**Kick-off: electric tracked cargo carrier**

Army supply platoons still carry water, ammunition and rations over the last kilometres by hand, where lorries bog down. They want a small unarmed electric carrier on two tracks. We will build 200 a year and sell them through defence dealers, whose mechanics work with ordinary metric hand tools.

What it must do:

- Carry 500 kg on a bed with at least 1.6 x 1.1 m clear. Two people load it over the sides, so these may stand no higher than 900 mm.
- Fit a trailer with 2.3 x 1.6 m between its boards.
- Weigh 375 kg ready to drive, without cargo.
- Run on 48 V, which the users' chargers give, with 6 kW of drive power.
- Reach 7 km/h, and go 15 km on firm ground fully loaded.
- Fully loaded, climb a 15% road for 20 minutes, turn on the spot on tarmac, and stay put on a 25 degree slope with the power off.
- Press on soft ground with no more than 15 kPa on average when loaded, and clear 150 mm between the tracks.
- Ford 400 mm of water without preparation.
- Pull 5 kN on a coupling that takes the users' 25 mm drop pins.
- Obey a radio console, or a soldier riding in the bed, who must be able to stop it at once.
- Let itself be towed when dead.
- Let two people change the battery in the field.

It lives outdoors in mud, stones and rain.

We have the shop of any light-vehicle maker: machining, welding, sheet and tube work, painting and assembly. Outside suppliers cover castings, forgings, plastic and rubber mouldings, gears, springs, plating, heat treatment, cable sets and electronics.

The designer's answer:

**Loads that follow from the brief**

My mass budget is hull 98, tracks 57, running gear 79, drives 67, battery 56, bed 60, mast 7 and electronics 10: 434 kg, over the target. I therefore size for 934 kg, or 9,160 N. Ten wheel stations carry 916 N each on average, and I double that for bumps. I also allow 2 kN sideways on one station against a kerb.

**1. Where the cargo goes**

The bed spans both tracks. A bed between them would be at most 664 mm wide, and 1,100 is asked for. The hull takes that gap instead: 616 wide, with the battery low in its middle. The bed floor lies at 595 mm and the rim at 800.

**2. Soft ground**

Each track is 370 wide with 1,200 on the ground: 9,160 / (2 x 370 x 1,200) = 10.3 kPa. The tracks are bought endless rubber belts with 72 drive lugs and guide horns.

**3. Torque for slopes and turns**

Each track has a 3 kW, 48 V motor and a 15:1 bevel gearbox. At 94% efficiency they give 9.5 x 15 x 0.94 = 134 N·m rated and 395 peak, on a pitch radius of 110 mm.

- Speed: 200 rpm x 0.691 m = 8.3 km/h.
- 15% road, with 8% rolling resistance: 2,084 N in all, 115 N·m a side.
- Turn on the spot at a friction of 0.8: 0.8 x 9,160 x 1.2 / 4 / 1.034 = 2,130 N a side. Rolling brings it to 274 N·m, under the peak.
- Parking: a 16 N·m spring-applied brake on each motor gives 240 N·m at the sprocket, 4,360 N in all. A 25 degree slope pulls with 3,870 N.

In-line reducers lose. Two motors with brakes take 497 of the 603 mm between the drive plates, which leaves 53 a side for a reducer. With bevel gearboxes the motors lie along the hull.

**4. Holding the sprocket outside a thin hull**

The shaft's outer bearing sits 5 mm from the track's middle, in a tube that stands out from the hull, so the track hardly bends the shaft. At peak the tube bears about 4.4 kN at 196 mm from its flange: 70 MPa. The 42CrMo4 shaft carries 146 MPa of shear on the 24 mm core left by the gearbox keyway. A folded 4.76 channel ties the two gearboxes together, so that the tracks' pull doesn't bend the hull's 1.9 walls.

The 12-tooth wheel is PA6, milled, and clamped between flanges by six M8 screws, so it can be renewed.

**5. Suspension outside the hull**

Torsion bars across the vehicle would lie at pivot height, 272 mm, right at the hull's floor at 268. Trailing arms with bought coil-over dampers hang instead from a folded beam above each track's ground run. The arms are 205 long. Four a side swing from 52 to 27 degrees below horizontal: 69 mm of wheel travel. The front one hangs steeper and has 61. All are welded from S355 plate and tube, with a web between the legs for side load.

**6. A front wheel that the track can't lift**

When the front wheel rises, it frees track. A tensioner fixed to the beam would let the belt go slack, or pull the wheel up if set tight. So the tensioner tube hangs on two cranks of the front arm, which move the idler forward as the wheel rises. Its spring gives 14.5 N/mm x 57 mm, about 825 N. A screw sets it over 75 mm.

**7. Hanging the beams from the hull**

Two S355 tubes, 60.3 x 4, cross the hull. With 269 kg of vehicle and the payload well back, at x = -274, each rear tube end carries about 3.15 kN, 209 mm outside the wall. The bare tube would bear 3,150 x 209 / 9,350 = 70 MPa there, a range of 141 at +/-1 g, against the 71 that I allow a weld. A 76 mm tube would hit the return rollers, which leave a radius of 34. A 6.35 gusset under each end, through the wall and down to the floor, brings the range to 63.

**8. Water, heat and power**

The hull is closed by gasketed hatches at 478 mm, with shaft seals and one membrane breather. Open vents would let in spray and mud, so two fans stir the drive bay's air past the motors and into finned coolers on the tail hatch.

The battery holds 48 V x 180 Ah = 8.6 kWh. Leads pass the bulkheads in grommets. The mast has one harness with one sealed plug, and no hatch carries a lead.

**9. Driving, stopping and towing**

An aluminium mast carries throttle, steering buttons, camera and aerials. Its stop button opens the 24 V line to the contactor and both brakes. Two T-handles at the tail free the brakes for towing. A switch on each brake then keeps the contactor open.

**Making, at 200 a year**

- Hull, beams, bed and mast: laser-cut and folded sheet with some sawn tube, welded and painted. The frames are steel; bed panels, hatches and mast are 5052 aluminium, and the bed's walls are riveted on.
- Wheel hubs: 4,800 a year justify a die in A380. Rim and windows have draft; bearing seat and cap bore are turned together.
- Tyres: natural rubber moulded onto the hubs.
- Return roller hubs: 1,600 a year, turned from bar.
- Hub caps: injection moulded PP with snap arms.
- Shafts, pins and axles: turned; bearing seats on the drive shaft are ground.
- Bought: motors, gearboxes, brakes, dampers, tracks, bearings, battery and controllers.

**Assembly and service**

1. Weld and paint the hull; fit drives, then electrics, while it is open.
2. Build each beam with its arms, dampers and tensioner, and bolt it to the cross tubes with shims.
3. Hang the slack track over the bare axles; fit sprocket, idler, rollers and wheels inside it; tension it.
4. Bolt on the bed, then the mast.
5. Lower the battery through the open bed; close hatches and lids.

**Check against the brief**

- Payload 500 kg: met by calculation only for cargo centred across the bed, to be tested. With the load well back, the weld at the inner ear of a 60.3 x 3 tube would see a range of 77 MPa, over my 71. The 4 mm wall brings it to 77 x 7,380 / 9,350 = 61, by the ratio of the section moduli, for 3 kg more. But cargo 100 mm to one side puts 3.57 kN on a rear tube end, and the 63 at the wall becomes 71. The gussets must be deepened, and worked out for the worst place of the load.
- Bed: met, about 1.82 x 1.27 m clear, though only some 350 high under the mast's front.
- Sides: met, 800 mm.
- Trailer: met, about 2,075 over the hitch by 1,405.
- Mass: missed, 434 kg against 375. Even a 120 Ah battery would save only 19 kg, so I ask the buyer: may it weigh some 440?
- 48 V and 6 kW: met, with two 3 kW motors. I ask the buyer whether his chargers suit a lithium pack.
- Speed: met, 8.3 km/h.
- Range: 730 N x 15 km is 3.0 kWh at the tracks, or 6.1 of the battery's 8.6 even at 50% efficiency; to be tested.
- 15% road: torque met. The sealed bay should bear full power for about half an hour, an estimate to be tested.
- Turning: the torque suffices at a friction of 0.8; to be tested.
- Parking: missed. By calculation it holds to 28 degrees, if both brakes give their full 16 N·m; to be tested. That is too little against a runaway: it needs 24 N·m brakes, which hold 6,550 N, 1.7 times the slope's pull. Whether they come in the present size must be checked: the brake fills the motor's 128 mm end, and the hull's wall is 11 away. Their harder stop must be tested with a dummy, then with a rider.
- Ground pressure: met, 10.3 kPa.
- Clearance: met at rest and on even ground. The tow eyes hang lowest, at 196 mm empty and about 13 less loaded. With every arm on its bump stop they would briefly be down to about 140, so they must end 15 higher.
- Ford: the hatches lie above 400 mm, but shaft seals, charging socket, isolator and brake releases don't; to be tested.
- Coupling: it takes the pins, and the 6.35 plate with its 26 mm hole bears 5,000 / 239 = 21 MPa. The pull is met only briefly: peak torque gives 2 x 395 / 0.110 = 7,180 N, less 730 for rolling, but rated torque leaves only 1,700 N. Without cargo the tracks would slip first. A steady 5 kN would take 35:1 and leave 3.5 km/h, so I ask the buyer how long it must last.
- Radio and stop: provided, and on the level the brakes need 934 x 2.3² / 2 / 4,360 = 0.57 m. Down 25 degrees only 490 N is left to slow it, which takes 5 m: missed, until the 24 N·m brakes cut that to 0.9. Rider: missed, for he has no safe place. The grips are only 571 mm above the floor, which suits a kneeling or seated rider; a standing one must stoop. He could fall over the 205 mm sides, so the throttle may work only from a seat with a switch. It takes cargo room and must lift out, for only then is the bed 1.6 m clear. Cargo behind it lies further back than x = -274, so the cross tubes and their welds must be worked out for that load too. So must the seat's fixing and the lead of its switch.
- Towing when dead: provided, but the drag of the freed drives is to be tested. Above 8.3 km/h the motors would pass their 3,000 rpm.
- Battery change: missed. Hand tools suffice, but the cargo must come off, and 24 screws come out. Lifting 56 kg out through the bed's floor is to be tested with two people. At 28 kg each, from below their feet, backs would suffer: it must become two packs of 28 kg, with more plugs, each lifted by both people. They must be changed as a pair, or a full one could drive a heavy current into an empty one. How they share the current, and where their leads pass, has to be worked out.
- Weak spot: the kerb load may bring the beams to about 225 MPa. In S235 that would be close to yield, so they are folded from cold-forming S355. This estimate needs a test.
- Mud, stones and rain: ball bearings and hull are sealed, but the arms' plain bushes aren't. How fast mud wears these, and whether stones jam the sprockets, isn't shown; to be tested.
- Hand tools: the screws are metric, but wheels need circlip pliers and wall panels a riveter. I ask the buyer whether his mechanics have them.

**Weak brakes and no seat**

The model that follows still has both, and the single battery. I release no carrier until the three, the gussets and the tow eyes are changed and the tests above are passed; mass, pull, chargers and tools wait for the buyer.

design.py (build123d, millimetres) builds the pieces and their assembly, and ends with product, the parts list, where each made piece names the folder of its shop programs. Its other words: bodies: what moves as one, the first standing still; joins: how the copies of a body hold; joints: a tree, each at 0 in the pose drawn; stops: copies that meet at the end of a range; loops: pins that close a linkage; couples: gears, screws, belts and cables; followers: pushed along until they touch; rolls: how it runs on the floor; springs: their two ends; cables: drawn only; order: each copy with the way it comes from, and how far; show: about six seconds of the product at work; along: threaded on before the wire is fixed; carries: the load of its use; yearly: how many are made in a year; spec: the ratings, loads, sizes and flows of such a product; drives: what moves each axis; tools: tool points with their payload. Part 1 of 5:

FILE: design.py
"""Electric tracked cargo carrier. x forward, y to the left, z up."""
import math

from build123d import *


# Sheet and plate gauges
THIN, MEDIUM, PLATE, THICK, DISC = 1.9, 2.66, 4.76, 6.35, 7.94
SHIM, MAST_SHIM = 1, 0.91  # fill the gaps that let one painted weldment slide into another
EDGE_BREAK = 0.3  # on the cut edges of large panels that a hand meets
SIDES = (-1, 1)  # right, left

# Tracks
TRACK_Y, TRACK_W, BELT, SQUEEZE = 517, 370, 10, 1  # the wheels press so far into the belt
PITCHES = 72  # ribs and drive teeth; every second one has guide horns
RIB_H, RIB_FOOT, RIB_TIP, RIB_BLOCK = 20, 24, 10, 72
HORN_H, HORN_Y, HORN_FOOT, HORN_TIP, HORN_LEAD = 44, 147, 26, 8, 4  # the tip falls back, and leads wheels and rings in
SIDE_PLAY = 4  # between the horns and each wheel, roller and sprocket ring
LUG_H, LUG_W, LUG_FOOT, LUG_TIP = 25, 52, 35, 15

# Road wheels, idlers and return rollers; their sizes along the axle count from the middle of the tyre
WHEEL_R, WHEEL_W, RIM_R = 90, 44, 69
WHEEL_Y = HORN_Y - SIDE_PLAY - WHEEL_W / 2
WHEEL_Z = RIB_H + BELT + WHEEL_R
WHEEL_XS = [-630 + 300 * k for k in range(5)]
SPOKES, WEB_LOW, WEB_HIGH, BOSS_END, NOSE_END = 5, 12, 16, -13, 24
CAP_D, CAP_END = 35, 39
CAP_BORE, CAP_LEDGE, CAP_ARMS, CAP_SLOT, CAP_NOTCH = 32, 17, 8, 2, (6, 1.5)  # the cap's arms snap behind a ledge in the bore; a screwdriver goes in the notch
IDLER_X, IDLER_Z = 770, 380
ROLLER_R, ROLLER_W, ROLLER_RIM = 55, 36, 42
ROLLER_Y = HORN_Y - SIDE_PLAY - ROLLER_W / 2
ROLLER_Z = IDLER_Z + WHEEL_R - ROLLER_R
AXLE_D, AXLE_BORE, ROLLER_AXLE_D, ROLLER_AXLE_BORE = 25.4, 12.7, 19.05, 11.1
WHEEL_BEARING, ROLLER_BEARING, DRIVE_BEARING = (20, 47, 14), (15, 35, 11), (30, 62, 16)  # 6204, 6202, 6206
SEAT_GRIP = {35: 0.02, 47: 0.03}  # N7 in the turning hubs, for bearings with C3 play; the rollers' thick hubs close theirs more
BORE_CLIPS = {35: (37, 1.5, 1.6), 47: (49.5, 1.75, 1.85), 62: (65, 2, 2.15)}  # DIN 472: groove, ring, groove's width
SHAFT_CLIPS = {15: (14.3, 1, 1.1), 16: (15.2, 1, 1.1), 20: (19, 1.2, 1.3), 45: (42.5, 1.75, 1.85)}  # DIN 471

# Suspension
ARM = 205
ARM_ANGLES = (48, 48, 48, 48, 56)  # below the horizontal; the front arm hangs higher
PIVOTS = [(x + ARM * math.cos(math.radians(a)), WHEEL_Z + ARM * math.sin(math.radians(a))) for x, a in zip(WHEEL_XS, ARM_ANGLES)]
LEG_Y, LEG_WS, LEG_EYES = 53, (42, 32), (22.5, 19)  # widths and eyes at the axle, where the damper bends it most, and at the pivot
WEB_GAP, WEB_CHORD, WEB_PITCH = 27, 20, 76  # a web between the legs takes the side load; it bears 4 kN, stops short of the axle, and has two holes for mud
PIN_D, PIN_BORE, BUSH_D, BUSH_L, BUSH_FLANGE, PIVOT_TUBE_D = 16, 10, 18, 17, 1, 25.4
LEVER, LEVER_LEAN = 92, 20  # from the axle to the damper's lower eye, leaning back from square to the arm
DAMPER_FULL, DAMPER_STROKE, DAMPER_SAG, EYE_W, EYE_R, EYE_Z = 210, 55, 10, 30, 11.5, 326  # it sags so far under the empty vehicle
DAMPER = DAMPER_FULL - DAMPER_SAG
EYE_PIN, EYE_GRIP, EYE_HOLE = 10, 40, 10.2  # ISO 7379 shoulder screws
SPRING_D, SPRING_WIRE, SPRING_L, SPRING_START = 54, 7.2, 114, 24
DAMPER_BAR, LUG_HALF = 25.4, 17  # a square tube across the beam takes the push of each damper
BEAM_REAR, BEAM_FRONT, BEAM_LOW, BEAM_TOP, BEAM_Y = -703, 745, 248, 346, 88
BEAM_IN, BEAM_UNDER = BEAM_Y - MEDIUM, BEAM_TOP - MEDIUM
END_BAR_PROUD = 3  # one more bar ties the beam's front against the front wheel's side load; it stands out for its weld, and clears the cranks
HANGER_SCREW_X, HANGER_TOP_X, HANGER_TOP_Y = 22, 12.5, 60
PIVOT_PLAY = 1.7  # along the pin; it takes up all that the folded beam and the plates of two hangers can stray
PIVOT_HALF, PIVOT_CLIP = BEAM_IN - DISC - BUSH_FLANGE - PIVOT_PLAY / 2, BEAM_Y + 0.3
CROSS_XS, CROSS_D, CROSS_WALL = (-349, 305), 60.325, 4
GUSSET_DEEP, GUSSET_TIP, GUSSET_FLAT, GUSSET_PLAY = 68, 6, 6, 0.2  # its depth under the tube at the hull's wall and at the ear, the land for the wall's weld, and its play in the slot
GUSSET_IN, GUSSET_TOE, GUSSET_NOTCH = 85, 5, (80, 20)  # inside the hull a notch of that depth and radius lets it run out softly on tube and floor
EAR_Y = BEAM_Y + SHIM
CROSS_Z, CROSS_HALF = BEAM_TOP + CROSS_D / 2, TRACK_Y + EAR_Y + PLATE + 2
ROLLER_OFF = 80  # from a cross tube toward the middle
EAR_BOLTS, EAR_BOLT_Z = (-29, PIVOTS[3][0] - CROSS_XS[1]), 313  # one of them passes through the fourth hanger

# Tensioner: a screw moves a seat, from which a spring pushes the slider and its idler forward. Its tube hangs on two cranks of the front arm,
# which move the idler forward by as much track as the rising front wheel frees: so the track's pull can't lift that wheel
GUIDE_D, GUIDE_WALL, GUIDE_REAR, GUIDE_FRONT = 38.1, 3, 420, 690
POST_X, POST_TOE, POST_SCREW_XS, POST_SCREW_Y = 473, 22, (505, 620, 645), 68
GUIDE_BUSH, GUIDE_BUSH_FLANGE, GUIDE_PLAY = (45, 14), (48, 3), 0.6  # diameters and lengths; the tube's tail slides and rocks in it
CRANK_X, CRANK_EYES, CRANK_WINDOW = PIVOTS[-1][0] - 14, (22, 26, 17), (15, 86, 11)  # radii at axle, pivot and pin; the windows in the beam, from the pin
TRUNNION, CRANK_BUSH_L, CRANK_SPACER_L = (63.5, 50.8, 19.05), 7, 8
CRANK_Y = TRUNNION[0] / 2 + BUSH_FLANGE + 0.35
PLUG_L, PLUG_SPIGOT = 8, 6
JACK_D, JACK_PITCH, JACK_JOURNAL, JACK_COLLAR, JACK_HEAD, JACK_TIP = 12, 1.75, 16, (25, 6), (13, 12), 532  # diameter and length of the collar; flats and length of the head
SLACK, TAKE_UP = 55, 20  # the seat goes back to fit the track, and forward as the track stretches
RECOIL, FOLLOW = 1, 25  # the slider goes back onto the seat when the track pulls hard, and forward when the suspension frees track
SEAT_FLANGE, SEAT_D, SEAT_L, SEAT_THREAD, SEAT_DOG = 9, 25.3, 52, 20, 45
SLIDER_D, SLIDER_WALL, BOSS_L, BOSS_SPIGOT = 31.75, 3, 40, 8
SEAT_X = GUIDE_REAR + PLUG_SPIGOT + JACK_COLLAR[1] + SLACK
SLIDER_REAR, SLIDER_FRONT = SEAT_X + SEAT_FLANGE + RECOIL, IDLER_X - BOSS_L / 2
IDLER_SPRING = (24.5, 4.5, 36, 260)  # outside, wire, active coils and free length: 14.5 N/mm, 825 N as fitted
IDLER_SPRING_L = SLIDER_FRONT - BOSS_SPIGOT - SEAT_X - SEAT_L

# Sprocket and drive; sizes along the shaft count from the middle of the vehicle
DRIVE_X, SPROCKET_R, RING_IN, RING_Y = -871, 105, 75, HORN_Y - SIDE_PLAY
DRIVE_Z = IDLER_Z + WHEEL_R - SPROCKET_R
TEETH, TOOTH, TOOTH_W, TOOTH_ROOT, ROOT_FILLET = 12, 16, 40, 77, 10  # a nylon wheel drives the track's lugs
CLAMP_D, CLAMP_PCD, CLAMP_SCREWS = 152, 134, 6  # it is bolted between two flanges, so that it can be renewed
DRUM_D, DRUM_WALL, BARREL_WALL, BARREL_STUB = 101.6, 2.5, 1.6, 10  # the drum carries it and the outer ring; the barrel carries the inner ring
HUB_FACE, HUB_FLANGE, HUB_D, HUB_PCD, HUB_SCREWS, HUB_END, NECK_D = 613, 12, 82, 66, 6, 631, 48
SHAFT_IN, SHAFT_D, SHAFT_PLAY, COLLAR = 165, 28, 0.02, (36, 10)
BEARING_IN, BEARING_OUT = (512 + s * DRIVE_BEARING[2] / 2 for s in SIDES)  # under the toothed wheel; the gearbox carries the shaft's inner end
SEAL_RING, SEAL_Y = (35, 20), 534  # the hardened ring that the seal runs on
KEYS = ((230, 100), (585, 80))  # middle and length of the two 8 x 7 keys
HOUSING_D, HOUSING_WALL, HOUSING_IN, HOUSING_OUT = 69.85, 6.35, 297.5, 536
SPIGOT_D, WAIST_D, WAIST_END = 62, 66, 450
FLANGE_D, FLANGE_T, FLANGE_PCD, O_RING, O_GROOVE = 146, 8, 112, (130, 3), (4, 2.3)
GEARBOX, GEARBOX_NOSE, RATIO = 140, 115, 15
TIE_HOLES = [(s * 35, z) for s in SIDES for z in (-40, -120)]  # in the gearbox's top, from its output face
MOTOR, MOTOR_L, MOTOR_PCD, MOTOR_SPIGOT, MOTOR_SHAFT = 130, 200, 145, 110, 22  # 130 frame
BRAKE_D, BRAKE_L, BRAKE_PCD, BRAKE_BORE = 128, 48.4, 112, 20
YOKE_Z, YOKE_REACH, RELEASE_PULL = 38, 110, 16  # the brake's hand release
SWITCH, SWITCH_REACH, SWITCH_PLATE, SWITCH_STROKE = (28, 10, 16), 90, 2, 2.5  # its switch, which the yoke holds shut while the brake can close

# Hull
HULL_Y, HULL_LOW, HULL_TOP, HULL_MID, HULL_HALF = 308, 268, 478, -50, 925
CHINE_X, CHINE_Z, LIP = 45, 306, 32
HULL_IN, HULL_FLOOR, NOSE_X = HULL_Y - THIN, HULL_LOW + THIN, HULL_MID + HULL_HALF
GEARBOX_FACE = HULL_IN - PLATE
MOTOR_Y = GEARBOX_FACE - GEARBOX / 2
JOINT_X, BULKHEAD_LIP, PASS_Y, PASS_Z, PASS_D = 400, 56, 110, 435, 50  # the hatches meet here
BULKHEAD_WINDOW, BULKHEAD_WINDOW_Z = (550, 115, 25), 340  # in the front one
FAN, FAN_BORE, FAN_HOLES = (120, 25, 4), 115.6, 52.5  # the fan's side, depth and flange
FAN_X, FAN_Y, FAN_Z = -640, 200, 461  # in the sealed bay a fan draws air past each motor, and blows it up into a cooler
FAN_BRACKET, FAN_FOOT, FAN_FOOT_HOLES = (68, 14), (50, 28), (38, 17)  # half widths, and depths under its top
COOLER_L, COOLER_BASE, COOLER_H, COOLER_SCREW_X, FIN, FIN_PITCH = 280, 2.5, 18, 125, 1.5, 7.5
FIN_YS = [k * FIN_PITCH for k in range(-9, 10) if abs(k * FIN_PITCH) != FAN_HOLES]  # two are left out for the screws
DRAIN_XS, DRAIN_BOSS, DRAIN_CHAMFER, DRAIN_THREAD, DRAIN_SEAL = (-507, -390, 410), (31.75, 10), 2, 16, 1.5  # one under each bay
HATCH_EDGE, HATCH_YS, HATCH_RIM, GASKET, GASKET_GAP, BREATHER_X = 13, (97, 291), 14, 4.5, 3, 500
PORT_X, PORT_PAD, PORT_CLEAR, PORT_SCREW_Y = 853, (64, 128), 40, 44  # the harness's socket sits in a tongue of the nose plate, and the hatch lifts off over it
END_ROWS, MIDDLE_ROWS = (JOINT_X + HATCH_EDGE, 660, HULL_HALF - 22), (JOINT_X - HATCH_EDGE, 130)
STUD_Y, STUD_Z = 262, 440
ISOLATOR_Z, ISOLATOR_Y, PORT, PANEL_SEAL, PANEL_GAP = 385, 60, 25.3, 1.5, 1.2  # M25 fittings, each on a flat rubber ring
RELEASE_Y = MOTOR_Y - YOKE_REACH
HITCH_X, TOW_EYE = HULL_MID - HULL_HALF - 35, (772, 262, 42)  # the eye's x and y, and its drop from the floor
TYPE_PLATE, TYPE_PLATE_AT = (76, 18, 0.5), (-198, 347)
BOSS_H, BOSS_D, BOSS_FOOT = 15, 20, (31.75, 3)  # the foot spreads the load on the thin floor, and keeps the weld off the thread
TRAY_Z = HULL_FLOOR + BOSS_H

# Electrics
BATTERY_X, BATTERY, BATTERY_FEET = -20, (560, 480, 180), (220, 252)
POWER_X, POWER_TRAY, POWER_FEET = -735, (400, 290), (176, 132)
CONTROLLER, CONTROLLER_FEET, CONTROLLER_AT = (200, 112, 62), (92, 45), (-65, 62)
CONTACTOR_AT, CONTACTOR_FEET, FUSE_AT, FUSE_FEET = (110, 62), 34, (110, -62), 52
AUXILIARY_AT, CHARGE_AT, SMALL_FUSE_FEET = (110, 0), (110, -112), 34
NOSE_TRAY_X, NOSE_TRAY_Y, NOSE_FEET = 610, 274, (634, 232)
BOARD, BOARD_AT, STANDOFF = (140, 90, 1.6), (730, 0), 12
BOARD_HOLES = [(x, s * 40) for x in (-65, 0, 65) for s in SIDES]
PLUGS = {"supply": (-51, -35), "fans": (-32, -35), "stop": (-14, -35), "contactor": (14, -35), "right brake": (32, -35), "left brake": (50, -35),
         "right controller": (-50, 36), "left controller": (-32, 36), "battery": (-14, 36), "radio": (15, 36), "throttle": (32, 36), "buttons": (50, 36),
         "releases": (58, 8)}  # on the board
CONVERTER_AT, RADIO_AT, BOX_FEET = (730, -160), (730, 160), 62

# Bed
BED_REAR, BED_FRONT, BED_Y, BED_LOW, CORNER = -1000, 932, 702.5, 555, 54
RAIL, RAIL_WALL, RAIL_R = 38.1, 1.5, 3
BED_TOP, FLOOR = BED_LOW + RAIL, 2.28
WALL_H, WALL_LEAN, WALL_LIP, WALL_SET = 207, 10, 28, 0.5
POST_XS, POST_Y = [-855 + 518 * k for k in range(4)], 482
POST_W, POST_FOOT, POST_HEAD, POST_NOTCH = 44, 32, 16, 56  # its legs narrow upward
EYE_H, POST_RIVETS, CORNER_RIVETS, RIVET_EDGE, RIVET_HOLE, EYE_BOLT_HOLE = 112, (36, 74, 150, 183), [22 + 23 * k for k in range(8)], 24, 5, 9
BED_MID = (BED_REAR + BED_FRONT) / 2
LID_L, LID_Y, LID_SCREW, LID_RIBS, RIB_W = 481, 344, (150, 332), (-195, 0, 195), 19.05  # four lids make the middle of the floor
FINGER_HOLE = 25  # to lift a lid by
LID_XS = [BED_MID + LID_L * (k - 1.5) for k in range(4)]
CROSS_RAIL_XS = (BED_MID - LID_L, BED_MID + LID_L, 720)  # hatches and battery lift out between the first two
SILL_HALF, SILL_H, SILL_W, SILL_BOLTS, SILL_BOLT_Z = 960, 45, 50, (-880, 0, 880), 527  # the nose plate backs the wall at the front lugs
SILL_TIP, SILL_SLOPE, SILL_R, SILL_GAP = 14, 75, 2.5, 0.2  # the depth of its tip, the length of its slope, its bend, and its play round a rail
SILL_HOLE, SILL_HOLE_Z = 54, 554  # round holes lighten the web between the bolts
SILL_HOLE_XS = [60 + 70 * k for k in range(10) if k != 6]  # from the middle bolt; one is left out under the cross rail
SILL_DOUBLER_BACK = 30  # from an end bolt toward the middle
SILL_Y = HULL_Y + DISC + SHIM
SIDE_RIVETS, SILL_RIVETS = [-940 + 250 * k for k in range(8)], (-900, -640, -340, -34, 270, 590, 820)  # the floor's
SILL_RIVET_Y, CROSS_RIVET_Y, END_RIVET_YS = 356, 520, (400, 580)

# Mast: its outline from the side, as (x, z)
MAST_Y = 132
MAST_IN = MAST_Y - MEDIUM
FOOT_Y, FOOT_NOTCH = MAST_IN - MAST_SHIM, (35, 0.22)  # the harness's plug passes through the notch: its half width, and its share of the chin
STEP, KNEE, CREST, HEAD_TOP, HEAD_LOW = (1011, 716), (963, 997), (478, 1195), (360, 1195), (360, 1135)
BELLY_REAR, BELLY, THROAT, WAIST, HEEL = (420, 1108), (520, 1108), (896, 946), (921, 805), (943, 675)
FOOT_TOP, CHIN, FOOT_LOW, FOOT_REAR, INSTEP = (1017, 716), (1035, 577), (960, 522), (932, 527), (952, 620)
MAST_SCREWS = ((963, 756), (966, 728), (995, 704))
COVER_END, STRAP_Y = 0.42, 90  # share of the underside that the cover takes
HARNESS, HARNESS_D = ((984, 640), (932, 968), (680, 1076)), 14  # its way up the mast
HOOD_Z, HOOD_FRONT, HOOD_SHOULDER, HOOD_REAR, HOOD_FLARE = 1246, (633, 204), (376, 310), 346, 11
CHEEK = ((412, 108), (26, 51), (0, 42))  # along its top edge, and down from it
BAR_X, BAR_Z, HANDLEBAR_D, HANDLEBAR_WALL, HANDLEBAR_HALF, GRIP_L = 425, 1166, 22.225, 4, 292, 128
ANTENNA_X, ANTENNA_Y, DOME_X, ANTENNA_H = 547, 155, 572, 390
CAMERA_X, CAMERA_Z, WIRE_X, WIRE_Y = 600, 1193, 535, 80
PANEL_Z, BUTTON_YS = 1163, (-95, -55, 55, 95)
CASE, CASE_AT = (200, 470, 378), (722, 35)
TAG, TAG_AT = (60, 22, 2), (705, -190, 992)

UP = (Align.CENTER, Align.CENTER, Align.MIN)
DOWN = (Align.CENTER, Align.CENTER, Align.MAX)
X, Y, Z = Vector(1, 0, 0), Vector(0, 1, 0), Vector(0, 0, 1)


# Tools for sketches and sheet metal

def at(point, way, x_way=None):
    """A place whose z axis points that way."""
    way = Vector(way).normalized()
    x_way = x_way or (Y if abs(way.X) > 0.9 else X)
    return Plane(point, x_way - way * x_way.dot(way), way).location


def outline(corners):
    """A face with straight sides. A corner is (x, y) or a Vector, or (corner, radius) if it is rounded."""
    corners = [c if isinstance(c, tuple) and isinstance(c[0], (tuple, Vector)) else (c, 0) for c in corners]
    face = Face(Wire.make_polygon([Vector(p) for p, _ in corners]))
    for point, radius in corners:
        if radius:
            face = face.fillet_2d(radius, [min(face.vertices(), key=lambda v: (Vector(v) - Vector(point)).length)])
    return face


def section(corners):
    """A half section for revolving about z, from (radius, z) corners."""
    return Plane.XZ * outline(corners)


def folded(t, r, *panels):
    """Sheet t thick, bent with inside radius r. The panels are corners of its outer face: the first runs
    anticlockwise seen from outside, and each further one begins with the two ends of its bend."""
    faces = [outline([(Vector(c[0]), c[1]) if len(c) == 2 else Vector(c) for c in map(tuple, panel)]) for panel in panels]
    normals, bends = [faces[0].normal_at()], []
    for k, panel in enumerate(panels[1:], 1):
        a, b = Vector(panel[0]), Vector(panel[1])
        along = (b - a).normalized()
        parent = next(i for i in range(k) if all(abs((p - faces[i].center()).dot(normals[i])) < 1e-4 for p in (a, b)))
        back, out = ((d - along * d.dot(along)).normalized() for d in (faces[i].center() - a for i in (parent, k)))
        angle = math.atan2(-out.dot(normals[parent]), -out.dot(back))
        radius = r + t if angle > 0 else -r
        setback = radius * math.tan(angle / 2)
        normals.append(normals[parent] * math.cos(angle) - back * math.sin(angle))
        for i, way in ((parent, back), (k, out)):
            faces[i] = faces[i].split(Plane(a + way * setback, z_dir=way), Keep.TOP)
        bends.append((parent, k, a, along, back, out, angle, radius, setback))
    with BuildPart() as sheet:
        for face, normal in zip(faces, normals):
            extrude(face, amount=t, dir=-normal)
        for parent, k, a, along, back, out, angle, radius, setback in bends:
            spans = [[(Vector(v) - a).dot(along) for v in faces[i].vertices() if abs((Vector(v) - a).dot(way) - setback) < 1e-4] for i, way in ((parent, back), (k, out))]
            start, n = a + back * setback, normals[parent]
            p, q = start + along * max(map(min, spans)), start + along * min(map(max, spans))
            revolve(outline([p, q, q - n * t, p - n * t]), Axis(start - n * radius, back.cross(n) * math.copysign(1, angle)), math.degrees(abs(angle)))
    return sheet.part


def deburred(panel, edge):
    """A panel whose outline is broken by edge on both faces."""
    if not edge:
        return panel
    with BuildPart() as piece:
        add(panel)
        normals = {}
        for face in piece.faces():
            for line in face.edges().filter_by(GeomType.LINE).filter_by(lambda e: e.length > 10):
                normals.setdefault(line, []).append(face.normal_at(line @ 0.5))
        bends = [Axis(line) for line, (a, b) in normals.items() if a.dot(b) > 0.99]
        cuts = [line for line, (a, b) in normals.items() if abs(a.dot(b)) < 0.01]
        notches = [line for line in cuts if any(Axis(line).is_coaxial(bend) or Axis(line).reverse().is_coaxial(bend) for bend in bends)]  # they end against a bend
        chamfer([line for line in cuts if line not in notches], edge)
        for line in notches:
            extrude(outline([line @ 0, *[line @ 0 - normal * edge for normal in normals[line]]]), amount=line.length, dir=line % 0, mode=Mode.SUBTRACT)
    return piece.part


def strip(points, half):
    """Panels of a band 2 x half wide whose outer face, on the right hand, follows (x, z) points."""
    return [[(x0, -half, z0), (x0, half, z0), (x1, half, z1), (x1, -half, z1)] for (x0, z0), (x1, z1) in zip(points, points[1:])]


def between(a, b, share):
    return tuple(p + (q - p) * share for p, q in zip(a, b))


def inside(a, b, c, depth):
    """The corner b of the line a, b, c, moved by depth to its left hand."""
    left = [Z.cross((Vector(q) - Vector(p)).normalized()) for p, q in ((a, b), (b, c))]
    return tuple(Vector(b) + (left[0] + left[1]) * (depth / (1 + left[0].dot(left[1]))))[:2]


def on_skin(a, b, share, y=0):
    """A place on the mast's skin between two of its (x, z) corners, z pointing out."""
    x, z = between(a, b, share)
    return at((x, y, z), (b[1] - a[1], 0, a[0] - b[0]), Y)


def on_wall(x, z, lean):
    """A place on the outer face of a bed wall, z pointing out. Walls run along x, with y inward."""
    return Pos(x, z * math.tan(math.radians(lean)), z) * Rot(90 - lean, 0, 0)


def in_wall(x, z, lean, depth=0):
    """The point at height z that lies depth behind a wall's outer face."""
    return Vector(x, z * math.tan(math.radians(lean)) + depth / math.cos(math.radians(lean)), z)


def ring_of(diameter, count, start=0):
    return [(diameter / 2 * math.cos(a), diameter / 2 * math.sin(a)) for a in (math.radians(start + 360 * k / count) for k in range(count))]


def corners_of(x, y):
    return [(i * x, j * y) for i in SIDES for j in SIDES]


# The track's way round the sprocket, the end road wheels and the idler
BELT_WHEELS = [(Vector(DRIVE_X, DRIVE_Z), SPROCKET_R), (Vector(WHEEL_XS[0], WHEEL_Z), WHEEL_R), (Vector(WHEEL_XS[-1], WHEEL_Z), WHEEL_R), (Vector(IDLER_X, IDLER_Z), WHEEL_R)]
BELT_ANGLES = [(math.atan2((d - c).Y, (d - c).X) - math.acos((r - s) / (d - c).length)) % math.tau for (c, r), (d, s) in zip(BELT_WHEELS, BELT_WHEELS[1:] + BELT_WHEELS[:1])]
BELT_PHASE = 66  # from the top of the sprocket to the first lug
TOOTH_PHASE = 90 + math.degrees(BELT_PHASE / (SPROCKET_R + BELT / 2)) + 180 / TEETH


def belt_line(offset):
    """The closed line that lies offset outside the track's inner face."""
    def point(k, angle):
        centre, radius = BELT_WHEELS[k % 4]
        return centre + Vector(math.cos(angle), math.sin(angle)) * (radius + offset)
    edges = []
    for k, leave in enumerate(BELT_ANGLES):
        meet = BELT_ANGLES[k - 1]
        edges.append(Edge.make_three_point_arc(point(k, meet), point(k, meet + (leave - meet) % math.tau / 2), point(k, leave)))
        edges.append(Edge.make_line(point(k, leave), point(k + 1, leave)))
    return Wire(edges)


# Hatch screws, from the hull's middle
END_HOLES = [(x, s * y) for x in END_ROWS for s in SIDES for y in (HATCH_YS[1:] if x == END_ROWS[1] else HATCH_YS)]
MIDDLE_HOLES = [(e * x, s * y) for e in SIDES for x in MIDDLE_ROWS for s in SIDES for y in (HATCH_YS[1:] if x == MIDDLE_ROWS[1] else HATCH_YS)]
PORT_HOLES = [(PORT_X, s * PORT_SCREW_Y) for s in SIDES]
HATCH_HOLES = [(-x, y) for x, y in END_HOLES] + MIDDLE_HOLES + END_HOLES + PORT_HOLES
CLINCH_NUTS = {4: (5.4, 8, 2), 5: (6.4, 8.7, 2)}  # shank, body, height
RIVET_NUT_HOLE, RIVET_NUT_HEAD = 9, 13


def hatch_nuts(piece):
    """The hatch screws whose nuts sit in the tub, a bulkhead or an end plate."""
    def holder(x, y):
        return "end" if abs(x) in (END_ROWS[2], PORT_X) else "tub" if abs(y) == HATCH_YS[1] else "bulkhead"
    return [p for p in HATCH_HOLES if holder(*p) == piece]


# Hull

def make_hull_tub(edge=EDGE_BREAK):
    floor, wall, lip = HULL_HALF - CHINE_X, HULL_HALF - THIN, HULL_HALF - LIP
    chine = CHINE_Z + 0.9
    with BuildPart() as tub:
        add(folded(THIN, THIN, [(x, y, HULL_LOW) for x, y in ((-floor, -HULL_Y), (-floor, HULL_Y), (floor, HULL_Y), (floor, -HULL_Y))],
                   *[[(-floor, y, HULL_LOW), (floor, y, HULL_LOW), (floor, y, HULL_LOW + 2.2 * THIN), ((wall, y, chine + 1), 6), (wall, y, HULL_TOP),
                      (-wall, y, HULL_TOP), ((-wall, y, chine + 1), 6), (-floor, y, HULL_LOW + 2.2 * THIN)] for y in (-HULL_Y, HULL_Y)],
                   *[[(-lip, s * HULL_Y, HULL_TOP), (lip, s * HULL_Y, HULL_TOP), (lip, s * (HULL_Y - LIP), HULL_TOP), (-lip, s * (HULL_Y - LIP), HULL_TOP)] for s in SIDES]))
        with BuildSketch(Plane.XZ):
            with Locations(*[(x - HULL_MID, CROSS_Z) for x in CROSS_XS]):
                Circle(CROSS_D / 2 + 0.2)
                Rectangle(THICK + 2 * GUSSET_PLAY, CROSS_D / 2 + GUSSET_DEEP + GUSSET_PLAY, align=(Align.CENTER, Align.MAX))  # for a gusset
            with Locations((DRIVE_X - HULL_MID, DRIVE_Z)):
                Circle(SPIGOT_D / 2 + 0.5)
                with Locations(*ring_of(FLANGE_PCD, 6)):
                    Circle(5.5)
        extrude(amount=HULL_Y, both=True, mode=Mode.SUBTRACT)
        with Locations(*[(x, y, HULL_TOP) for x, y in hatch_nuts("tub")]):
            Hole(RIVET_NUT_HOLE / 2, THIN)
        with Locations(*[(x - HULL_MID, 0, HULL_FLOOR) for x in DRAIN_XS]):
            Hole(DRAIN_THREAD / 2 + 1, THIN)
    return deburred(tub.part, edge)


def end_plate(holes, tongue=()):
    """Closes an end of the tub. holes: (y, z, diameter) in its upright face; tongue: corners that widen its lip."""
    *panels, lip = strip([(HULL_HALF - CHINE_X + 1.3, HULL_LOW + 0.4), (HULL_HALF, CHINE_Z), (HULL_HALF, HULL_TOP), (HULL_HALF - LIP, HULL_TOP)], HULL_Y)
    with BuildPart() as plate:
        add(folded(THIN, THIN, *panels, [*lip[:3], *tongue, lip[3]]))
        with Locations(*[(x, y, HULL_TOP) for x, y in hatch_nuts("end") if x == END_ROWS[2]]):
            Hole(RIVET_NUT_HOLE / 2, THIN)
        for y, z, d in holes:
            with Locations(at((HULL_HALF, y, z), X)):
                Hole(d / 2, THIN)
    return plate.part


def make_nose_plate(edge=EDGE_BREAK):
    root, tip, half = HULL_HALF - LIP, PORT_X - PORT_PAD[0] / 2 - 2, PORT_PAD[1] / 2 + 2
    with BuildPart() as plate:
        add(end_plate([(s * STUD_Y, STUD_Z, 11) for s in SIDES], [((x, y, HULL_TOP), 12) for x, y in ((root, half), (tip, half), (tip, -half), (root, -half))]))
        for points, d in ((PORT_HOLES, RIVET_NUT_HOLE), ([(PORT_X, 0)], PORT)):
            with Locations(*[(x, y, HULL_TOP) for x, y in points]):
                Hole(d / 2, THIN)
    return deburred(plate.part, edge)


def make_tail_plate(edge=EDGE_BREAK):
    return deburred(end_plate([(s * y, z, PORT) for s in SIDES for y, z in ((ISOLATOR_Y, ISOLATOR_Z), (RELEASE_Y, DRIVE_Z))]), edge)  # isolator, charging socket and brake releases


FAN_FEET = [(s * FAN_Y + e * FAN_FOOT_HOLES[0], FAN_Z - FAN_FOOT_HOLES[1]) for s in SIDES for e in SIDES]


def make_bulkhead():  # keeps the drives' warm air from the battery
    web, half = JOINT_X + BULKHEAD_LIP / 2, HULL_Y - LIP
    with BuildPart() as bulkhead:
        add(folded(THIN, THIN, [((web, -HULL_IN, HULL_FLOOR), 4), ((web, HULL_IN, HULL_FLOOR), 4), (web, HULL_IN, HULL_TOP - 9), ((web, half, HULL_TOP - 9), 2),
                                (web, half, HULL_TOP), (web, -half, HULL_TOP), ((web, -half, HULL_TOP - 9), 2), (web, -HULL_IN, HULL_TOP - 9)],
                   [(web, -half, HULL_TOP), (web, half, HULL_TOP), (web - BULKHEAD_LIP, half, HULL_TOP), (web - BULKHEAD_LIP, -half, HULL_TOP)]))
        with Locations(*[(x, y, HULL_TOP) for x, y in hatch_nuts("bulkhead") if x > 0]):
            Hole(RIVET_NUT_HOLE / 2, THIN)
        with Locations(*[at((web, s * PASS_Y, PASS_Z), X) for s in SIDES]):
            Hole(PASS_D / 2, THIN)  # the battery's leads on one side, the small cables on the other
        with Locations(*[at((web, y, z), X) for y, z in FAN_FEET]):
            Hole(2.25, THIN)  # the rear one carries the fans
    return bulkhead.part


def make_front_bulkhead():  # an open frame under the joint of battery hatch and nose hatch
    with BuildPart() as bulkhead:
        add(make_bulkhead())
        with BuildSketch(Plane.YZ.offset(JOINT_X + BULKHEAD_LIP / 2)):
            with Locations((0, BULKHEAD_WINDOW_Z)):
                RectangleRounded(*BULKHEAD_WINDOW)
        extrude(amount=-THIN, mode=Mode.SUBTRACT)
    return bulkhead.part


def make_drive_plate():  # stiffens the hull's wall under the gearbox, down to the floor
    with BuildPart() as plate:
        with BuildSketch():
            RectangleRounded(150, 2 * (DRIVE_Z - HULL_FLOOR - THIN), 30)
            Circle(SPIGOT_D / 2 + 0.3, mode=Mode.SUBTRACT)
            with Locations(*ring_of(FLANGE_PCD, 6)):
                Circle(5.5, mode=Mode.SUBTRACT)
        extrude(amount=PLATE)
    return plate.part


TIE_BOLTS = [(x, s * (GEARBOX_FACE + z)) for s in SIDES for x, z in TIE_HOLES]


def make_drive_tie():  # bolts both gearboxes together, so that the tracks' pull doesn't bend the hull's walls
    half = GEARBOX / 2
    with BuildPart() as tie:
        add(folded(PLATE, 7, *strip([(-half, 34), (-half, 0), (half, 0), (half, 34)], HULL_Y - LIP - 3)))
        with Locations(*[(x, y, PLATE) for x, y in TIE_BOLTS]):
            Hole(5.5, PLATE)
        with Locations(*[(0, s * CONTROLLER_AT[1], PLATE) for s in SIDES]):
            Hole(45, PLATE)  # for the controllers' warm air, and a socket on their studs
    return tie.part


def make_cross_tube():
    with BuildPart() as tube:
        with BuildSketch():
            Circle(CROSS_D / 2)
            Circle(CROSS_D / 2 - CROSS_WALL, mode=Mode.SUBTRACT)
        extrude(amount=CROSS_HALF, both=True)
        chamfer(tube.edges().filter_by(GeomType.CIRCLE), EDGE_BREAK)
    return tube.part


def make_tube_gusset():
    """Stands under a cross tube, from the inner beam ear through the hull's wall onto the floor, which then ties the two sides together.
    It is welded on both faces to all four, and tight in the wall's slot. Its origin is the tube's underside, on the wall's outer face."""
    ear, floor, heel = TRACK_Y - EAR_Y - PLATE - HULL_Y, HULL_FLOOR - BEAM_TOP, -THIN - GUSSET_IN
    depth, radius = GUSSET_NOTCH
    with BuildPart() as gusset:
        with BuildSketch():
            add(outline([(heel, 0), (heel, -GUSSET_TOE), ((heel + depth, floor / 2), radius), (heel, floor + GUSSET_TOE), (heel, floor), ((-THIN, floor), 4),
                         (-THIN, -GUSSET_DEEP), ((GUSSET_FLAT, -GUSSET_DEEP), 6), (ear, -GUSSET_TIP), (ear, 0)]))
        extrude(amount=THICK / 2, both=True)
    return gusset.part


def make_beam_ear():
    """Hangs a track beam from a cross tube; its spur carries the return rollers' axle."""
    bolt_z, roller_z = EAR_BOLT_Z - CROSS_Z, ROLLER_Z - CROSS_Z
    with BuildPart() as ear:
        with BuildSketch():
            add(outline([((-50, bolt_z - 16), 8), ((EAR_BOLTS[1] + 26, bolt_z - 16), 13), ((27, 58), 40), ((-42, 32), 8),
                         ((-ROLLER_OFF - 6, roller_z + 30), 16), ((-ROLLER_OFF - 28, roller_z - 4), 16), ((-50, -22), 20)]))
            Circle(CROSS_D / 2 + 0.2, mode=Mode.SUBTRACT)
            with Locations((-ROLLER_OFF, roller_z)):
                Circle(ROLLER_AXLE_D / 2 + 0.1, mode=Mode.SUBTRACT)
            with Locations(*[(x, bolt_z) for x in EAR_BOLTS]):
                Circle(5.5, mode=Mode.SUBTRACT)
        extrude(amount=PLATE / 2, both=True)
    return ear.part


def make_bed_lug():
    with BuildPart() as lug:
        with BuildSketch():
            add(outline([((-20, -84), 5), ((20, -84), 5), ((14, 15), 12), ((-14, 15), 12)]))
            Circle(5, mode=Mode.SUBTRACT)  # M10
        extrude(amount=DISC / 2, both=True)
    return lug.part


def make_tow_eye():
    """An angle under the hull's floor. Its foot reaches out to the wall; its eye hangs far enough from the track for a shackle."""
    _, y, drop = TOW_EYE
    foot, half = HULL_Y - 2 * THIN - y, 55
    with BuildPart() as eye:
        add(folded(THICK, 9, [(-half, 0, 0), (half, 0, 0), ((half, foot, 0), 6), ((-half, foot, 0), 6)],
                   [(-half, 0, 0), (half, 0, 0), (half, 0, -18), ((20, 0, -drop - 30), 24), ((-20, 0, -drop - 30), 24), (-half, 0, -18)]))
        with Locations(at((0, 0, -drop), -Y)):
            Hole(14, THICK)
    return eye.part


def make_hitch():  # takes a drop pin to 25 or a shackle, behind the tail plate
    with BuildPart() as hitch:
        with BuildSketch():
            add(outline([((-30, -28), 26), ((180, -55), 10), ((180, 55), 10), ((-30, 28), 26)]))
            Circle(13, mode=Mode.SUBTRACT)
        extrude(amount=THICK)
    return hitch.part


BOSS_SIDE = [(BOSS_D / 2 - 0.5, BOSS_H), (BOSS_D / 2, BOSS_H - 0.5), (BOSS_D / 2, BOSS_FOOT[1] + 2), (BOSS_D / 2 + 2, BOSS_FOOT[1]), (BOSS_FOOT[0] / 2, BOSS_FOOT[1])]


def make_floor_boss():  # tapped M8
    with BuildPart() as boss:
        revolve(section([(4, 0), (4, BOSS_H), *BOSS_SIDE, (BOSS_FOOT[0] / 2, 0)]))
    return boss.part


def make_drain_boss():  # tapped M16 x 1.5, welded under the floor
    with BuildPart() as boss:
        Cylinder(DRAIN_BOSS[0] / 2, DRAIN_BOSS[1], align=UP)
        chamfer(boss.edges().sort_by(Axis.Z)[-1], DRAIN_CHAMFER)
        Hole(DRAIN_THREAD / 2)
    return boss.part


HATCH_Y, END_SPAN, MIDDLE_SPAN = HULL_Y - 5, (JOINT_X + 1, HULL_HALF - 3), (1 - JOINT_X, JOINT_X - 1)


def hatch(rear, front, holes, gaps=()):
    """A cover of the hull's top. Its edges are turned up, to press the gasket between the screws.
    holes: (x, y, diameter); gaps: the y of the places where the front rim is open."""
    corners = [Vector(x, y) for x, y in ((rear, -HATCH_Y), (rear, HATCH_Y), (front, HATCH_Y), (front, -HATCH_Y))]
    edges = [(a + (b - a).normalized() * 7, b - (b - a).normalized() * 7) for a, b in zip(corners, corners[1:] + corners[:1])]
    if gaps:
        edges[2:3] = [(Vector(front, left - 28), Vector(front, right + 28)) for right, left in zip(gaps, gaps[1:])]
    with BuildPart() as cover:
        add(folded(THIN, 2.5, corners, *[[a, b, (b + Z * HATCH_RIM, 4), (a + Z * HATCH_RIM, 4)] for a, b in edges]))
        for x, y, d in holes:
            with Locations((x, y, THIN)):
                Hole(d / 2, THIN)
    return cover.part


RIM_GAPS = sorted(y for x, y in END_HOLES if x == END_ROWS[2])  # rain runs off past the screws of the end rows
COOLER_HOLES = corners_of(COOLER_SCREW_X, FAN_HOLES)


def make_end_hatch(edge=EDGE_BREAK):  # the nose's
    return deburred(hatch(*END_SPAN, [(x, y, 6.6) for x, y in END_HOLES + PORT_HOLES] + [(PORT_X, 0, PORT_CLEAR)], RIM_GAPS), edge)


def make_tail_hatch(edge=EDGE_BREAK):
    coolers = [(HULL_MID - FAN_X + x, s * FAN_Y + y, 4.5) for s in SIDES for x, y in COOLER_HOLES]
    return deburred(hatch(*END_SPAN, [(x, y, 6.6) for x, y in END_HOLES] + [(BREATHER_X, 0, PORT)] + coolers, RIM_GAPS), edge)


COOLER_SECTION = [(FIN_YS[0] - FIN / 2, 0), (FIN_YS[-1] + FIN / 2, 0),
                  *[(y + e * FIN / 2, z) for y in FIN_YS[::-1] for e, z in ((1, COOLER_BASE), (1, COOLER_H), (-1, COOLER_H), (-1, COOLER_BASE))][1:-1]]


def make_cooler():  # a finned profile; one lies on each face of the tail hatch over each fan, bedded in heat-conducting sealant
    with BuildPart() as cooler:
        extrude(Plane.YZ * outline(COOLER_SECTION), amount=COOLER_L / 2, both=True)
        with Locations(*[(x, y, COOLER_BASE) for x, y in COOLER_HOLES]):
            Hole(2.25, COOLER_BASE)
    return cooler.part


FAN_WALL = HULL_MID - JOINT_X - BULKHEAD_LIP / 2 - FAN_X


def make_fan_bracket():  # screwed to the rear bulkhead, with its origin over the fan
    (half, rim), (foot, drop) = FAN_BRACKET, FAN_FOOT
    with BuildPart() as bracket:
        add(folded(THIN, 2.5, [((-half, -half, 0), 3), (FAN_WALL - 7, -half, 0), ((FAN_WALL - 7, -foot, 0), 1), (FAN_WALL, -foot, 0), (FAN_WALL, foot, 0), ((FAN_WALL - 7, foot, 0), 1), (FAN_WALL - 7, half, 0), ((-half, half, 0), 3)],
                   [(FAN_WALL, -foot, 0), (FAN_WALL, foot, 0), ((FAN_WALL, foot, -drop), 4), ((FAN_WALL, -foot, -drop), 4)],
                   *[[(7 - half, y, 0), (FAN_WALL - 9, y, 0), ((FAN_WALL - 9, y, -rim), 4), ((7 - half, y, -rim), 4)] for y in (-half, half)]))
        Hole(FAN_BORE / 2 - 1, THIN)
        with Locations(*corners_of(FAN_HOLES, FAN_HOLES)):
            Hole(2.25, THIN)
        with Locations(*[at((FAN_WALL, s * FAN_FOOT_HOLES[0], -FAN_FOOT_HOLES[1]), X) for s in SIDES]):
            Hole(CLINCH_NUTS[4][0] / 2, THIN)
    return bracket.part


def make_battery_hatch(edge=EDGE_BREAK):
    return deburred(hatch(*MIDDLE_SPAN, [(x, y, 6.6) for x, y in MIDDLE_HOLES]), edge)


def gasket(rear, front, holes):
    """A frame of closed-cell EPDM foam. It lies round the heads of the hatch nuts, which leave it two thirds of its height."""
    with BuildPart() as frame:
        with BuildSketch():
            with Locations(((rear + front) / 2, 0)):
                RectangleRounded(front - rear, 2 * HATCH_Y, 6)
                RectangleRounded(front - rear - 58, 2 * (HULL_Y - LIP), 6, mode=Mode.SUBTRACT)
            with Locations(*holes):
                Circle(RIVET_NUT_HEAD / 2, mode=Mode.SUBTRACT)
        extrude(amount=GASKET)
    return frame.part


def make_end_gasket():
    return gasket(*END_SPAN, END_HOLES)


def make_battery_gasket():
    return gasket(*MIDDLE_SPAN, MIDDLE_HOLES)


def make_port_gasket():  # seals the nose hatch round the harness's socket
    with BuildPart() as pad:
        with BuildSketch():
            RectangleRounded(*PORT_PAD, 12)
            Circle(PORT_CLEAR / 2, mode=Mode.SUBTRACT)
            with Locations(*[(0, s * PORT_SCREW_Y) for s in SIDES]):
                Circle(RIVET_NUT_HEAD / 2 - 0.2, mode=Mode.SUBTRACT)  # it grips the nuts' heads while the hatch is off
        extrude(amount=GASKET)
    return pad.part


CONTROLLER_SCREWS = [(CONTROLLER_AT[0] + x, s * CONTROLLER_AT[1] + y) for s in SIDES for x, y in corners_of(*CONTROLLER_FEET)]
TWO_FEET = ((CONTACTOR_AT, CONTACTOR_FEET), (FUSE_AT, FUSE_FEET), (AUXILIARY_AT, SMALL_FUSE_FEET), (CHARGE_AT, SMALL_FUSE_FEET))
POWER_SCREWS = CONTROLLER_SCREWS + [(x + s * reach, y) for (x, y), reach in TWO_FEET for s in SIDES]
BOX_SCREWS = [(x + s * BOX_FEET, y) for x, y in (CONVERTER_AT, RADIO_AT) for s in SIDES]
BOARD_SCREWS = [(BOARD_AT[0] + x, BOARD_AT[1] + y) for x, y in BOARD_HOLES]


def make_power_tray():  # spreads the controllers' heat
    with BuildPart() as tray:
        with BuildSketch():
            RectangleRounded(*POWER_TRAY, 8)
            with Locations(*corners_of(*POWER_FEET)):
                Circle(4.5, mode=Mode.SUBTRACT)
            with Locations(*POWER_SCREWS):
                Circle(2.5, mode=Mode.SUBTRACT)  # M5
        extrude(amount=THICK)
    return tray.part

def make_nose_tray():
    front = NOSE_X - THIN
    with BuildPart() as tray:
        add(folded(THIN, 2.5, *strip([(NOSE_TRAY_X, TRAY_Z), (front - 34, TRAY_Z), (front, TRAY_Z + 34), (front, STUD_Z + 18)], NOSE_TRAY_Y)))
        for points, d in (([(NOSE_FEET[0], s * NOSE_FEET[1]) for s in SIDES], 9), (BOX_SCREWS, CLINCH_NUTS[4][0]), (BOARD_SCREWS, 4.2)):
            with Locations(*[(x, y, TRAY_Z + THIN) for x, y in points]):
                Hole(d / 2, THIN)
        with Locations(*[at((front, s * STUD_Y, STUD_Z), X) for s in SIDES]):
            Hole(5.5, THIN)
    return tray.part


def make_control_board():
    with BuildPart() as board:
        with BuildSketch():
            Rectangle(*BOARD[:2])
            with Locations(*BOARD_HOLES):
                Circle(1.6, mode=Mode.SUBTRACT)
        extrude(amount=BOARD[2])
    return board.part


# Track beams and suspension

EAR_HOLES = [x + e * dx for x, e in zip(CROSS_XS, SIDES) for dx in EAR_BOLTS]


def make_track_beam():
    with BuildPart() as beam:
        add(folded(MEDIUM, MEDIUM, [(BEAM_REAR, -BEAM_Y, BEAM_TOP), (BEAM_FRONT, -BEAM_Y, BEAM_TOP), (BEAM_FRONT, BEAM_Y, BEAM_TOP), (BEAM_REAR, BEAM_Y, BEAM_TOP)],
                   *[[(BEAM_REAR, y, BEAM_TOP), (BEAM_FRONT, y, BEAM_TOP), ((BEAM_FRONT, y, BEAM_LOW + 36), 8), ((BEAM_FRONT - 112, y, BEAM_LOW), 20), ((BEAM_REAR, y, BEAM_LOW), 3)] for y in (-BEAM_Y, BEAM_Y)]))
        with BuildSketch(Plane.XZ):
            with Locations(*PIVOTS):
                Circle(PIN_D / 2 + 0.4)
                with Locations(*[(s * HANGER_SCREW_X, 0) for s in SIDES]):
                    Circle(4.5)
            with Locations(*[(x, EAR_BOLT_Z) for x in EAR_HOLES]):
                Circle(5.5)
        extrude(amount=BEAM_Y, both=True, mode=Mode.SUBTRACT)
        with Locations(*[(x + dx, y, BEAM_TOP) for x, _ in PIVOTS for dx, y in corners_of(HANGER_TOP_X, HANGER_TOP_Y)], *[(x, s * POST_SCREW_Y, BEAM_TOP) for x in POST_SCREW_XS for s in SIDES]):
            Hole(4.5, MEDIUM)
        with BuildSketch(Plane.XY.offset(BEAM_TOP)):
            with Locations(*[(CRANK_X + CRANK_WINDOW[0], s * (CRANK_Y + THICK / 2)) for s in SIDES]):
                RectangleRounded(*CRANK_WINDOW[1:], 3)
        extrude(amount=-MEDIUM, mode=Mode.SUBTRACT)
    return beam.part


def hanger(height, ear_bolt):
    """Carries one end of a pivot pin inside the beam; its origin is the pivot on the beam's middle plane."""
    foot, head, toe = HANGER_SCREW_X + 10, HANGER_TOP_X + 9, BEAM_IN - 43.5
    with BuildPart() as bracket:
        add(folded(DISC, 12, [((foot, BEAM_IN, -16), 12), ((-foot, BEAM_IN, -16), 12), (-foot, BEAM_IN, 8), (-head, BEAM_IN, 22), (-head, BEAM_IN, height),
                                (head, BEAM_IN, height), (head, BEAM_IN, 22), (foot, BEAM_IN, 8)],
                   [(-head, BEAM_IN, height), (head, BEAM_IN, height), ((head, toe, height), 12), ((-head, toe, height), 12)]))
        with BuildSketch(Plane.XZ.offset(-BEAM_IN)):
            Circle(PIN_D / 2 + 0.1)
            with Locations(*[(s * HANGER_SCREW_X, 0) for s in SIDES]):
                Circle(4)  # M8
            if ear_bolt:
                with Locations((0, EAR_BOLT_Z - PIVOTS[3][1])):
                    Circle(5.5)
        extrude(amount=DISC, mode=Mode.SUBTRACT)
        with Locations(*[(s * HANGER_TOP_X, HANGER_TOP_Y, height) for s in SIDES]):
            Hole(4, DISC)  # M8
    return bracket.part


def make_hanger():
    return hanger(BEAM_UNDER - PIVOTS[0][1], True)


def make_front_hanger():
    return hanger(BEAM_UNDER - PIVOTS[-1][1], False)


CLEVIS_Y = EYE_GRIP / 2 - PLATE


def make_damper_lug():  # welded under the beam's top and to the damper bar
    top = BEAM_UNDER - EYE_Z
    with BuildPart() as lug:
        with BuildSketch():
            add(outline([((-13, -13), 11), ((LUG_HALF, -13), 6), (LUG_HALF, top), (-LUG_HALF, top)]))
            Circle(EYE_HOLE / 2, mode=Mode.SUBTRACT)
        extrude(amount=PLATE / 2, both=True)
    return lug.part


def make_arm_leg():
    with BuildPart() as leg:
        with BuildSketch() as shape:
            add(outline([(-ARM, -LEG_WS[0] / 2), (0, -LEG_WS[1] / 2), (0, LEG_WS[1] / 2), (-ARM, LEG_WS[0] / 2)]))
            for x, radius in zip((-ARM, 0), LEG_EYES):
                with Locations((x, 0)):
                    Circle(radius)
            fillet([v for v in shape.vertices() if abs(v.Y) > 1], 20)
            Circle(PIVOT_TUBE_D / 2 + 0.1, mode=Mode.SUBTRACT)
            with Locations((-ARM, 0)):
                Circle(AXLE_D / 2 + 0.1, mode=Mode.SUBTRACT)
        extrude(amount=PLATE / 2, both=True)
    return leg.part


CRANK_PIN = Vector(CRANK_X - PIVOTS[-1][0], IDLER_Z - PIVOTS[-1][1]).rotate(Axis.Z, -ARM_ANGLES[-1])


def make_crank_leg():  # a leg of the front arm, which goes on past the pivot and up through the beam to the tensioner
    eyes = list(zip((Vector(-ARM, 0), Vector(), CRANK_PIN), CRANK_EYES))
    with BuildPart() as leg:
        with BuildSketch():
            for centre, radius in eyes:
                with Locations(centre):
                    Circle(radius)
            for (a, r), (b, s) in zip(eyes, eyes[1:]):
                left, right = ((b - a).normalized().rotate(Axis.Z, e * math.degrees(math.acos((r - s) / (b - a).length))) for e in (1, -1))
                add(outline([a + right * r, b + right * s, b + left * s, a + left * r]))
            for (centre, _), d in zip(eyes, (AXLE_D + 0.2, PIVOT_TUBE_D + 0.2, BUSH_D)):
                with Locations(centre):
                    Circle(d / 2, mode=Mode.SUBTRACT)
        extrude(amount=THICK / 2, both=True)
    return leg.part


def web(half):
    """Lies in the arm's middle plane, welded to both legs and to the pivot tube."""
    rear, front = WEB_GAP - ARM, -PIVOT_TUBE_D / 2
    with BuildPart() as plate:
        with BuildSketch():
            with Locations(((rear + front) / 2, 0)):
                Rectangle(front - rear, 2 * half)
                with GridLocations(WEB_PITCH, 0, 2, 1):
                    Circle(half - WEB_CHORD, mode=Mode.SUBTRACT)
        extrude(amount=MEDIUM / 2, both=True)
    return plate.part


def make_arm_web():
    return web(LEG_Y - PLATE)


def make_front_web():
    return web(CRANK_Y)


def make_arm_lever():
    with BuildPart() as lever:
        with BuildSketch():
            add(outline([((-23, -21), 19), ((23, -21), 19), ((12, LEVER + 13), 12), ((-12, LEVER + 13), 12)]))
            Circle(AXLE_D / 2 + 0.1, mode=Mode.SUBTRACT)
            with Locations((0, LEVER)):
                Circle(EYE_HOLE / 2, mode=Mode.SUBTRACT)
        extrude(amount=PLATE / 2, both=True)
    return lever.part


PIVOT_BORE = 17.4  # before reaming


def make_pivot_tube():  # reamed for the bushes after welding
    with BuildPart() as tube:
        Cylinder(PIVOT_TUBE_D / 2, 2 * PIVOT_HALF)
        Cylinder(PIVOT_BORE / 2, 2 * PIVOT_HALF, mode=Mode.SUBTRACT)
        with Locations(*[at((0, 0, s * PIVOT_HALF), s * Z) for s in SIDES]):
            CounterSinkHole(BUSH_D / 2, BUSH_D / 2 + 0.5, BUSH_L + 3, 90)
    return tube.part


def clip_end(d, start):
    """Corners of a shaft's end from a circlip groove on, going outward."""
    groove, _, wide = SHAFT_CLIPS[d]
    return [(d / 2, start), (groove / 2, start), (groove / 2, start + wide), (d / 2, start + wide), (d / 2, start + 3.5), (d / 2 - 1, start + 4.5), (0, start + 4.5)]


def both_ends(half):
    return [(r, -z) for r, z in half[::-1]] + half


PIN_HALF = clip_end(PIN_D, PIVOT_CLIP)


def make_pivot_pin():
    with BuildPart() as pin:
        revolve(section(both_ends(PIN_HALF)))
        Hole(PIN_BORE / 2)
    return pin.part


def axle_half(d, middle, bearing):
    bore, _, width = bearing
    shoulder = middle - width / 2
    return [(d / 2, shoulder - 0.5), (d / 2 - 0.5, shoulder), (bore / 2, shoulder), *clip_end(bore, shoulder + width)]


def make_wheel_axle():
    with BuildPart() as axle:
        revolve(section(both_ends(axle_half(AXLE_D, WHEEL_Y, WHEEL_BEARING))))
        Hole(AXLE_BORE / 2)
    return axle.part


def make_roller_axle():
    with BuildPart() as axle:
        revolve(section(both_ends(axle_half(ROLLER_AXLE_D, ROLLER_Y, ROLLER_BEARING))))
        Hole(ROLLER_AXLE_BORE / 2)
    return axle.part


def bearing_seat(bearing, mouth):
    """Corners of a seat that opens to -z, with lead-in and circlip groove, from the mouth to the shoulder."""
    _, d, width = bearing
    seat, (groove, _, wide) = (d - SEAT_GRIP[d]) / 2, BORE_CLIPS[d]
    return [(seat + 0.6, mouth), (seat, mouth + 0.6), (seat, -width / 2 - wide), (groove / 2, -width / 2 - wide), (groove / 2, -width / 2), (seat, -width / 2), (seat, width / 2)]


RIM = [(RIM_R - 0.4, WHEEL_W / 2), (RIM_R, WEB_LOW), (RIM_R - 1.2, -WHEEL_W / 2)]  # drafted both ways from the parting
HUB_BORE = [*bearing_seat(WHEEL_BEARING, BOSS_END), (20, WHEEL_BEARING[2] / 2), (20, WEB_LOW), (CAP_BORE / 2 + 0.8, WEB_LOW), (CAP_BORE / 2 + 0.8, CAP_LEDGE), (CAP_BORE / 2, CAP_LEDGE), (CAP_BORE / 2, NOSE_END)]


def wheel_casting(bore):
    """The hub round the given bore: rim, web with five windows, and a rib behind each spoke."""
    with BuildPart() as hub:
        revolve(section([*bore, (20.5, NOSE_END), ((21.2, WEB_HIGH), 1.5), ((64.2, WEB_HIGH), 1.5), (64.8, WHEEL_W / 2), *RIM,
                         (64.8, -WHEEL_W / 2), ((63.2, WEB_LOW), 1.5), ((29.3, WEB_LOW), 1.5), (28, BOSS_END)]))
        with BuildSketch(Plane.XY.offset(WEB_LOW)):
            with PolarLocations(0, SPOKES):
                add(outline([((33, -8), 3), ((58, -19), 5), ((61, 0), 30), ((58, 19), 5), ((33, 8), 3)]))
        extrude(amount=WEB_HIGH - WEB_LOW, taper=-6, mode=Mode.SUBTRACT)
        with BuildSketch(Plane.XY.offset(WEB_LOW)):
            with PolarLocations(46.5, SPOKES, 180 / SPOKES):
                Rectangle(40, 4.4)
        extrude(amount=-20, taper=2)
        fillet(hub.edges(Select.NEW), 1)
    return hub.part


def make_wheel_hub():
    return wheel_casting(HUB_BORE)


def make_wheel_tyre():
    with BuildPart() as tyre:
        revolve(section([*RIM, ((WHEEL_R, -WHEEL_W / 2), 6), ((WHEEL_R, WHEEL_W / 2), 6)]))
    return tyre.part


CAP_NECK, CAP_WALL, CAP_BARB = CAP_BORE / 2 - 0.15, 1.2, CAP_LEDGE - 0.65
CAP_RING = [(CAP_NECK, NOSE_END), (CAP_NECK, CAP_LEDGE + 0.05), (CAP_BORE / 2 + 0.5, CAP_BARB), (CAP_NECK - 0.2, CAP_BARB - 3)]  # the barb slopes both ways, so it can be levered off


def make_hub_cap():
    bore, low = CAP_NECK - CAP_WALL, CAP_RING[-1][1]
    with BuildPart() as cap:
        revolve(section([(0, CAP_END), ((CAP_D / 2 - 0.6, CAP_END), 4), (CAP_D / 2, NOSE_END), *CAP_RING, (bore + 0.1, low), (bore, NOSE_END), ((bore - 0.2, CAP_END - 2), 2), (0, CAP_END - 2)]))
        with BuildSketch(Plane.XY.offset(NOSE_END)):
            with PolarLocations(CAP_NECK, CAP_ARMS, 180 / CAP_ARMS):
                Rectangle(4 * CAP_WALL, CAP_SLOT)
        extrude(amount=low - NOSE_END, taper=-1, mode=Mode.SUBTRACT)
        with Locations(*[(0, s * (CAP_NECK + 2), NOSE_END) for s in SIDES]):
            Box(CAP_NOTCH[0], 4, CAP_NOTCH[1], align=UP, mode=Mode.SUBTRACT)
    return cap.part


ROLLER_BORE = [(37, -ROLLER_W / 2), (35, -10), *bearing_seat(ROLLER_BEARING, -10), (14.5, ROLLER_BEARING[2] / 2)]
ROLLER_DISH = [(37, ROLLER_W / 2), (33, ROLLER_W / 2 - 6), (14.5, ROLLER_W / 2 - 6)]


def make_roller_hub():
    with BuildPart() as hub:
        revolve(section([*ROLLER_BORE, *ROLLER_DISH[::-1], (ROLLER_RIM, ROLLER_W / 2), (ROLLER_RIM, -ROLLER_W / 2)]))
    return hub.part


def make_roller_tyre():
    with BuildPart() as tyre:
        revolve(section([(ROLLER_RIM, ROLLER_W / 2), (ROLLER_RIM, -ROLLER_W / 2), ((ROLLER_R, -ROLLER_W / 2), 5), ((ROLLER_R, ROLLER_W / 2), 5)]))
    return tyre.part


# Tensioner; its pieces lie along their z axis, which points forward

def make_guide_tube():
    with BuildPart() as tube:
        Cylinder(GUIDE_D / 2, GUIDE_FRONT - GUIDE_REAR, align=UP)
        Hole(GUIDE_D / 2 - GUIDE_WALL)
    return tube.part
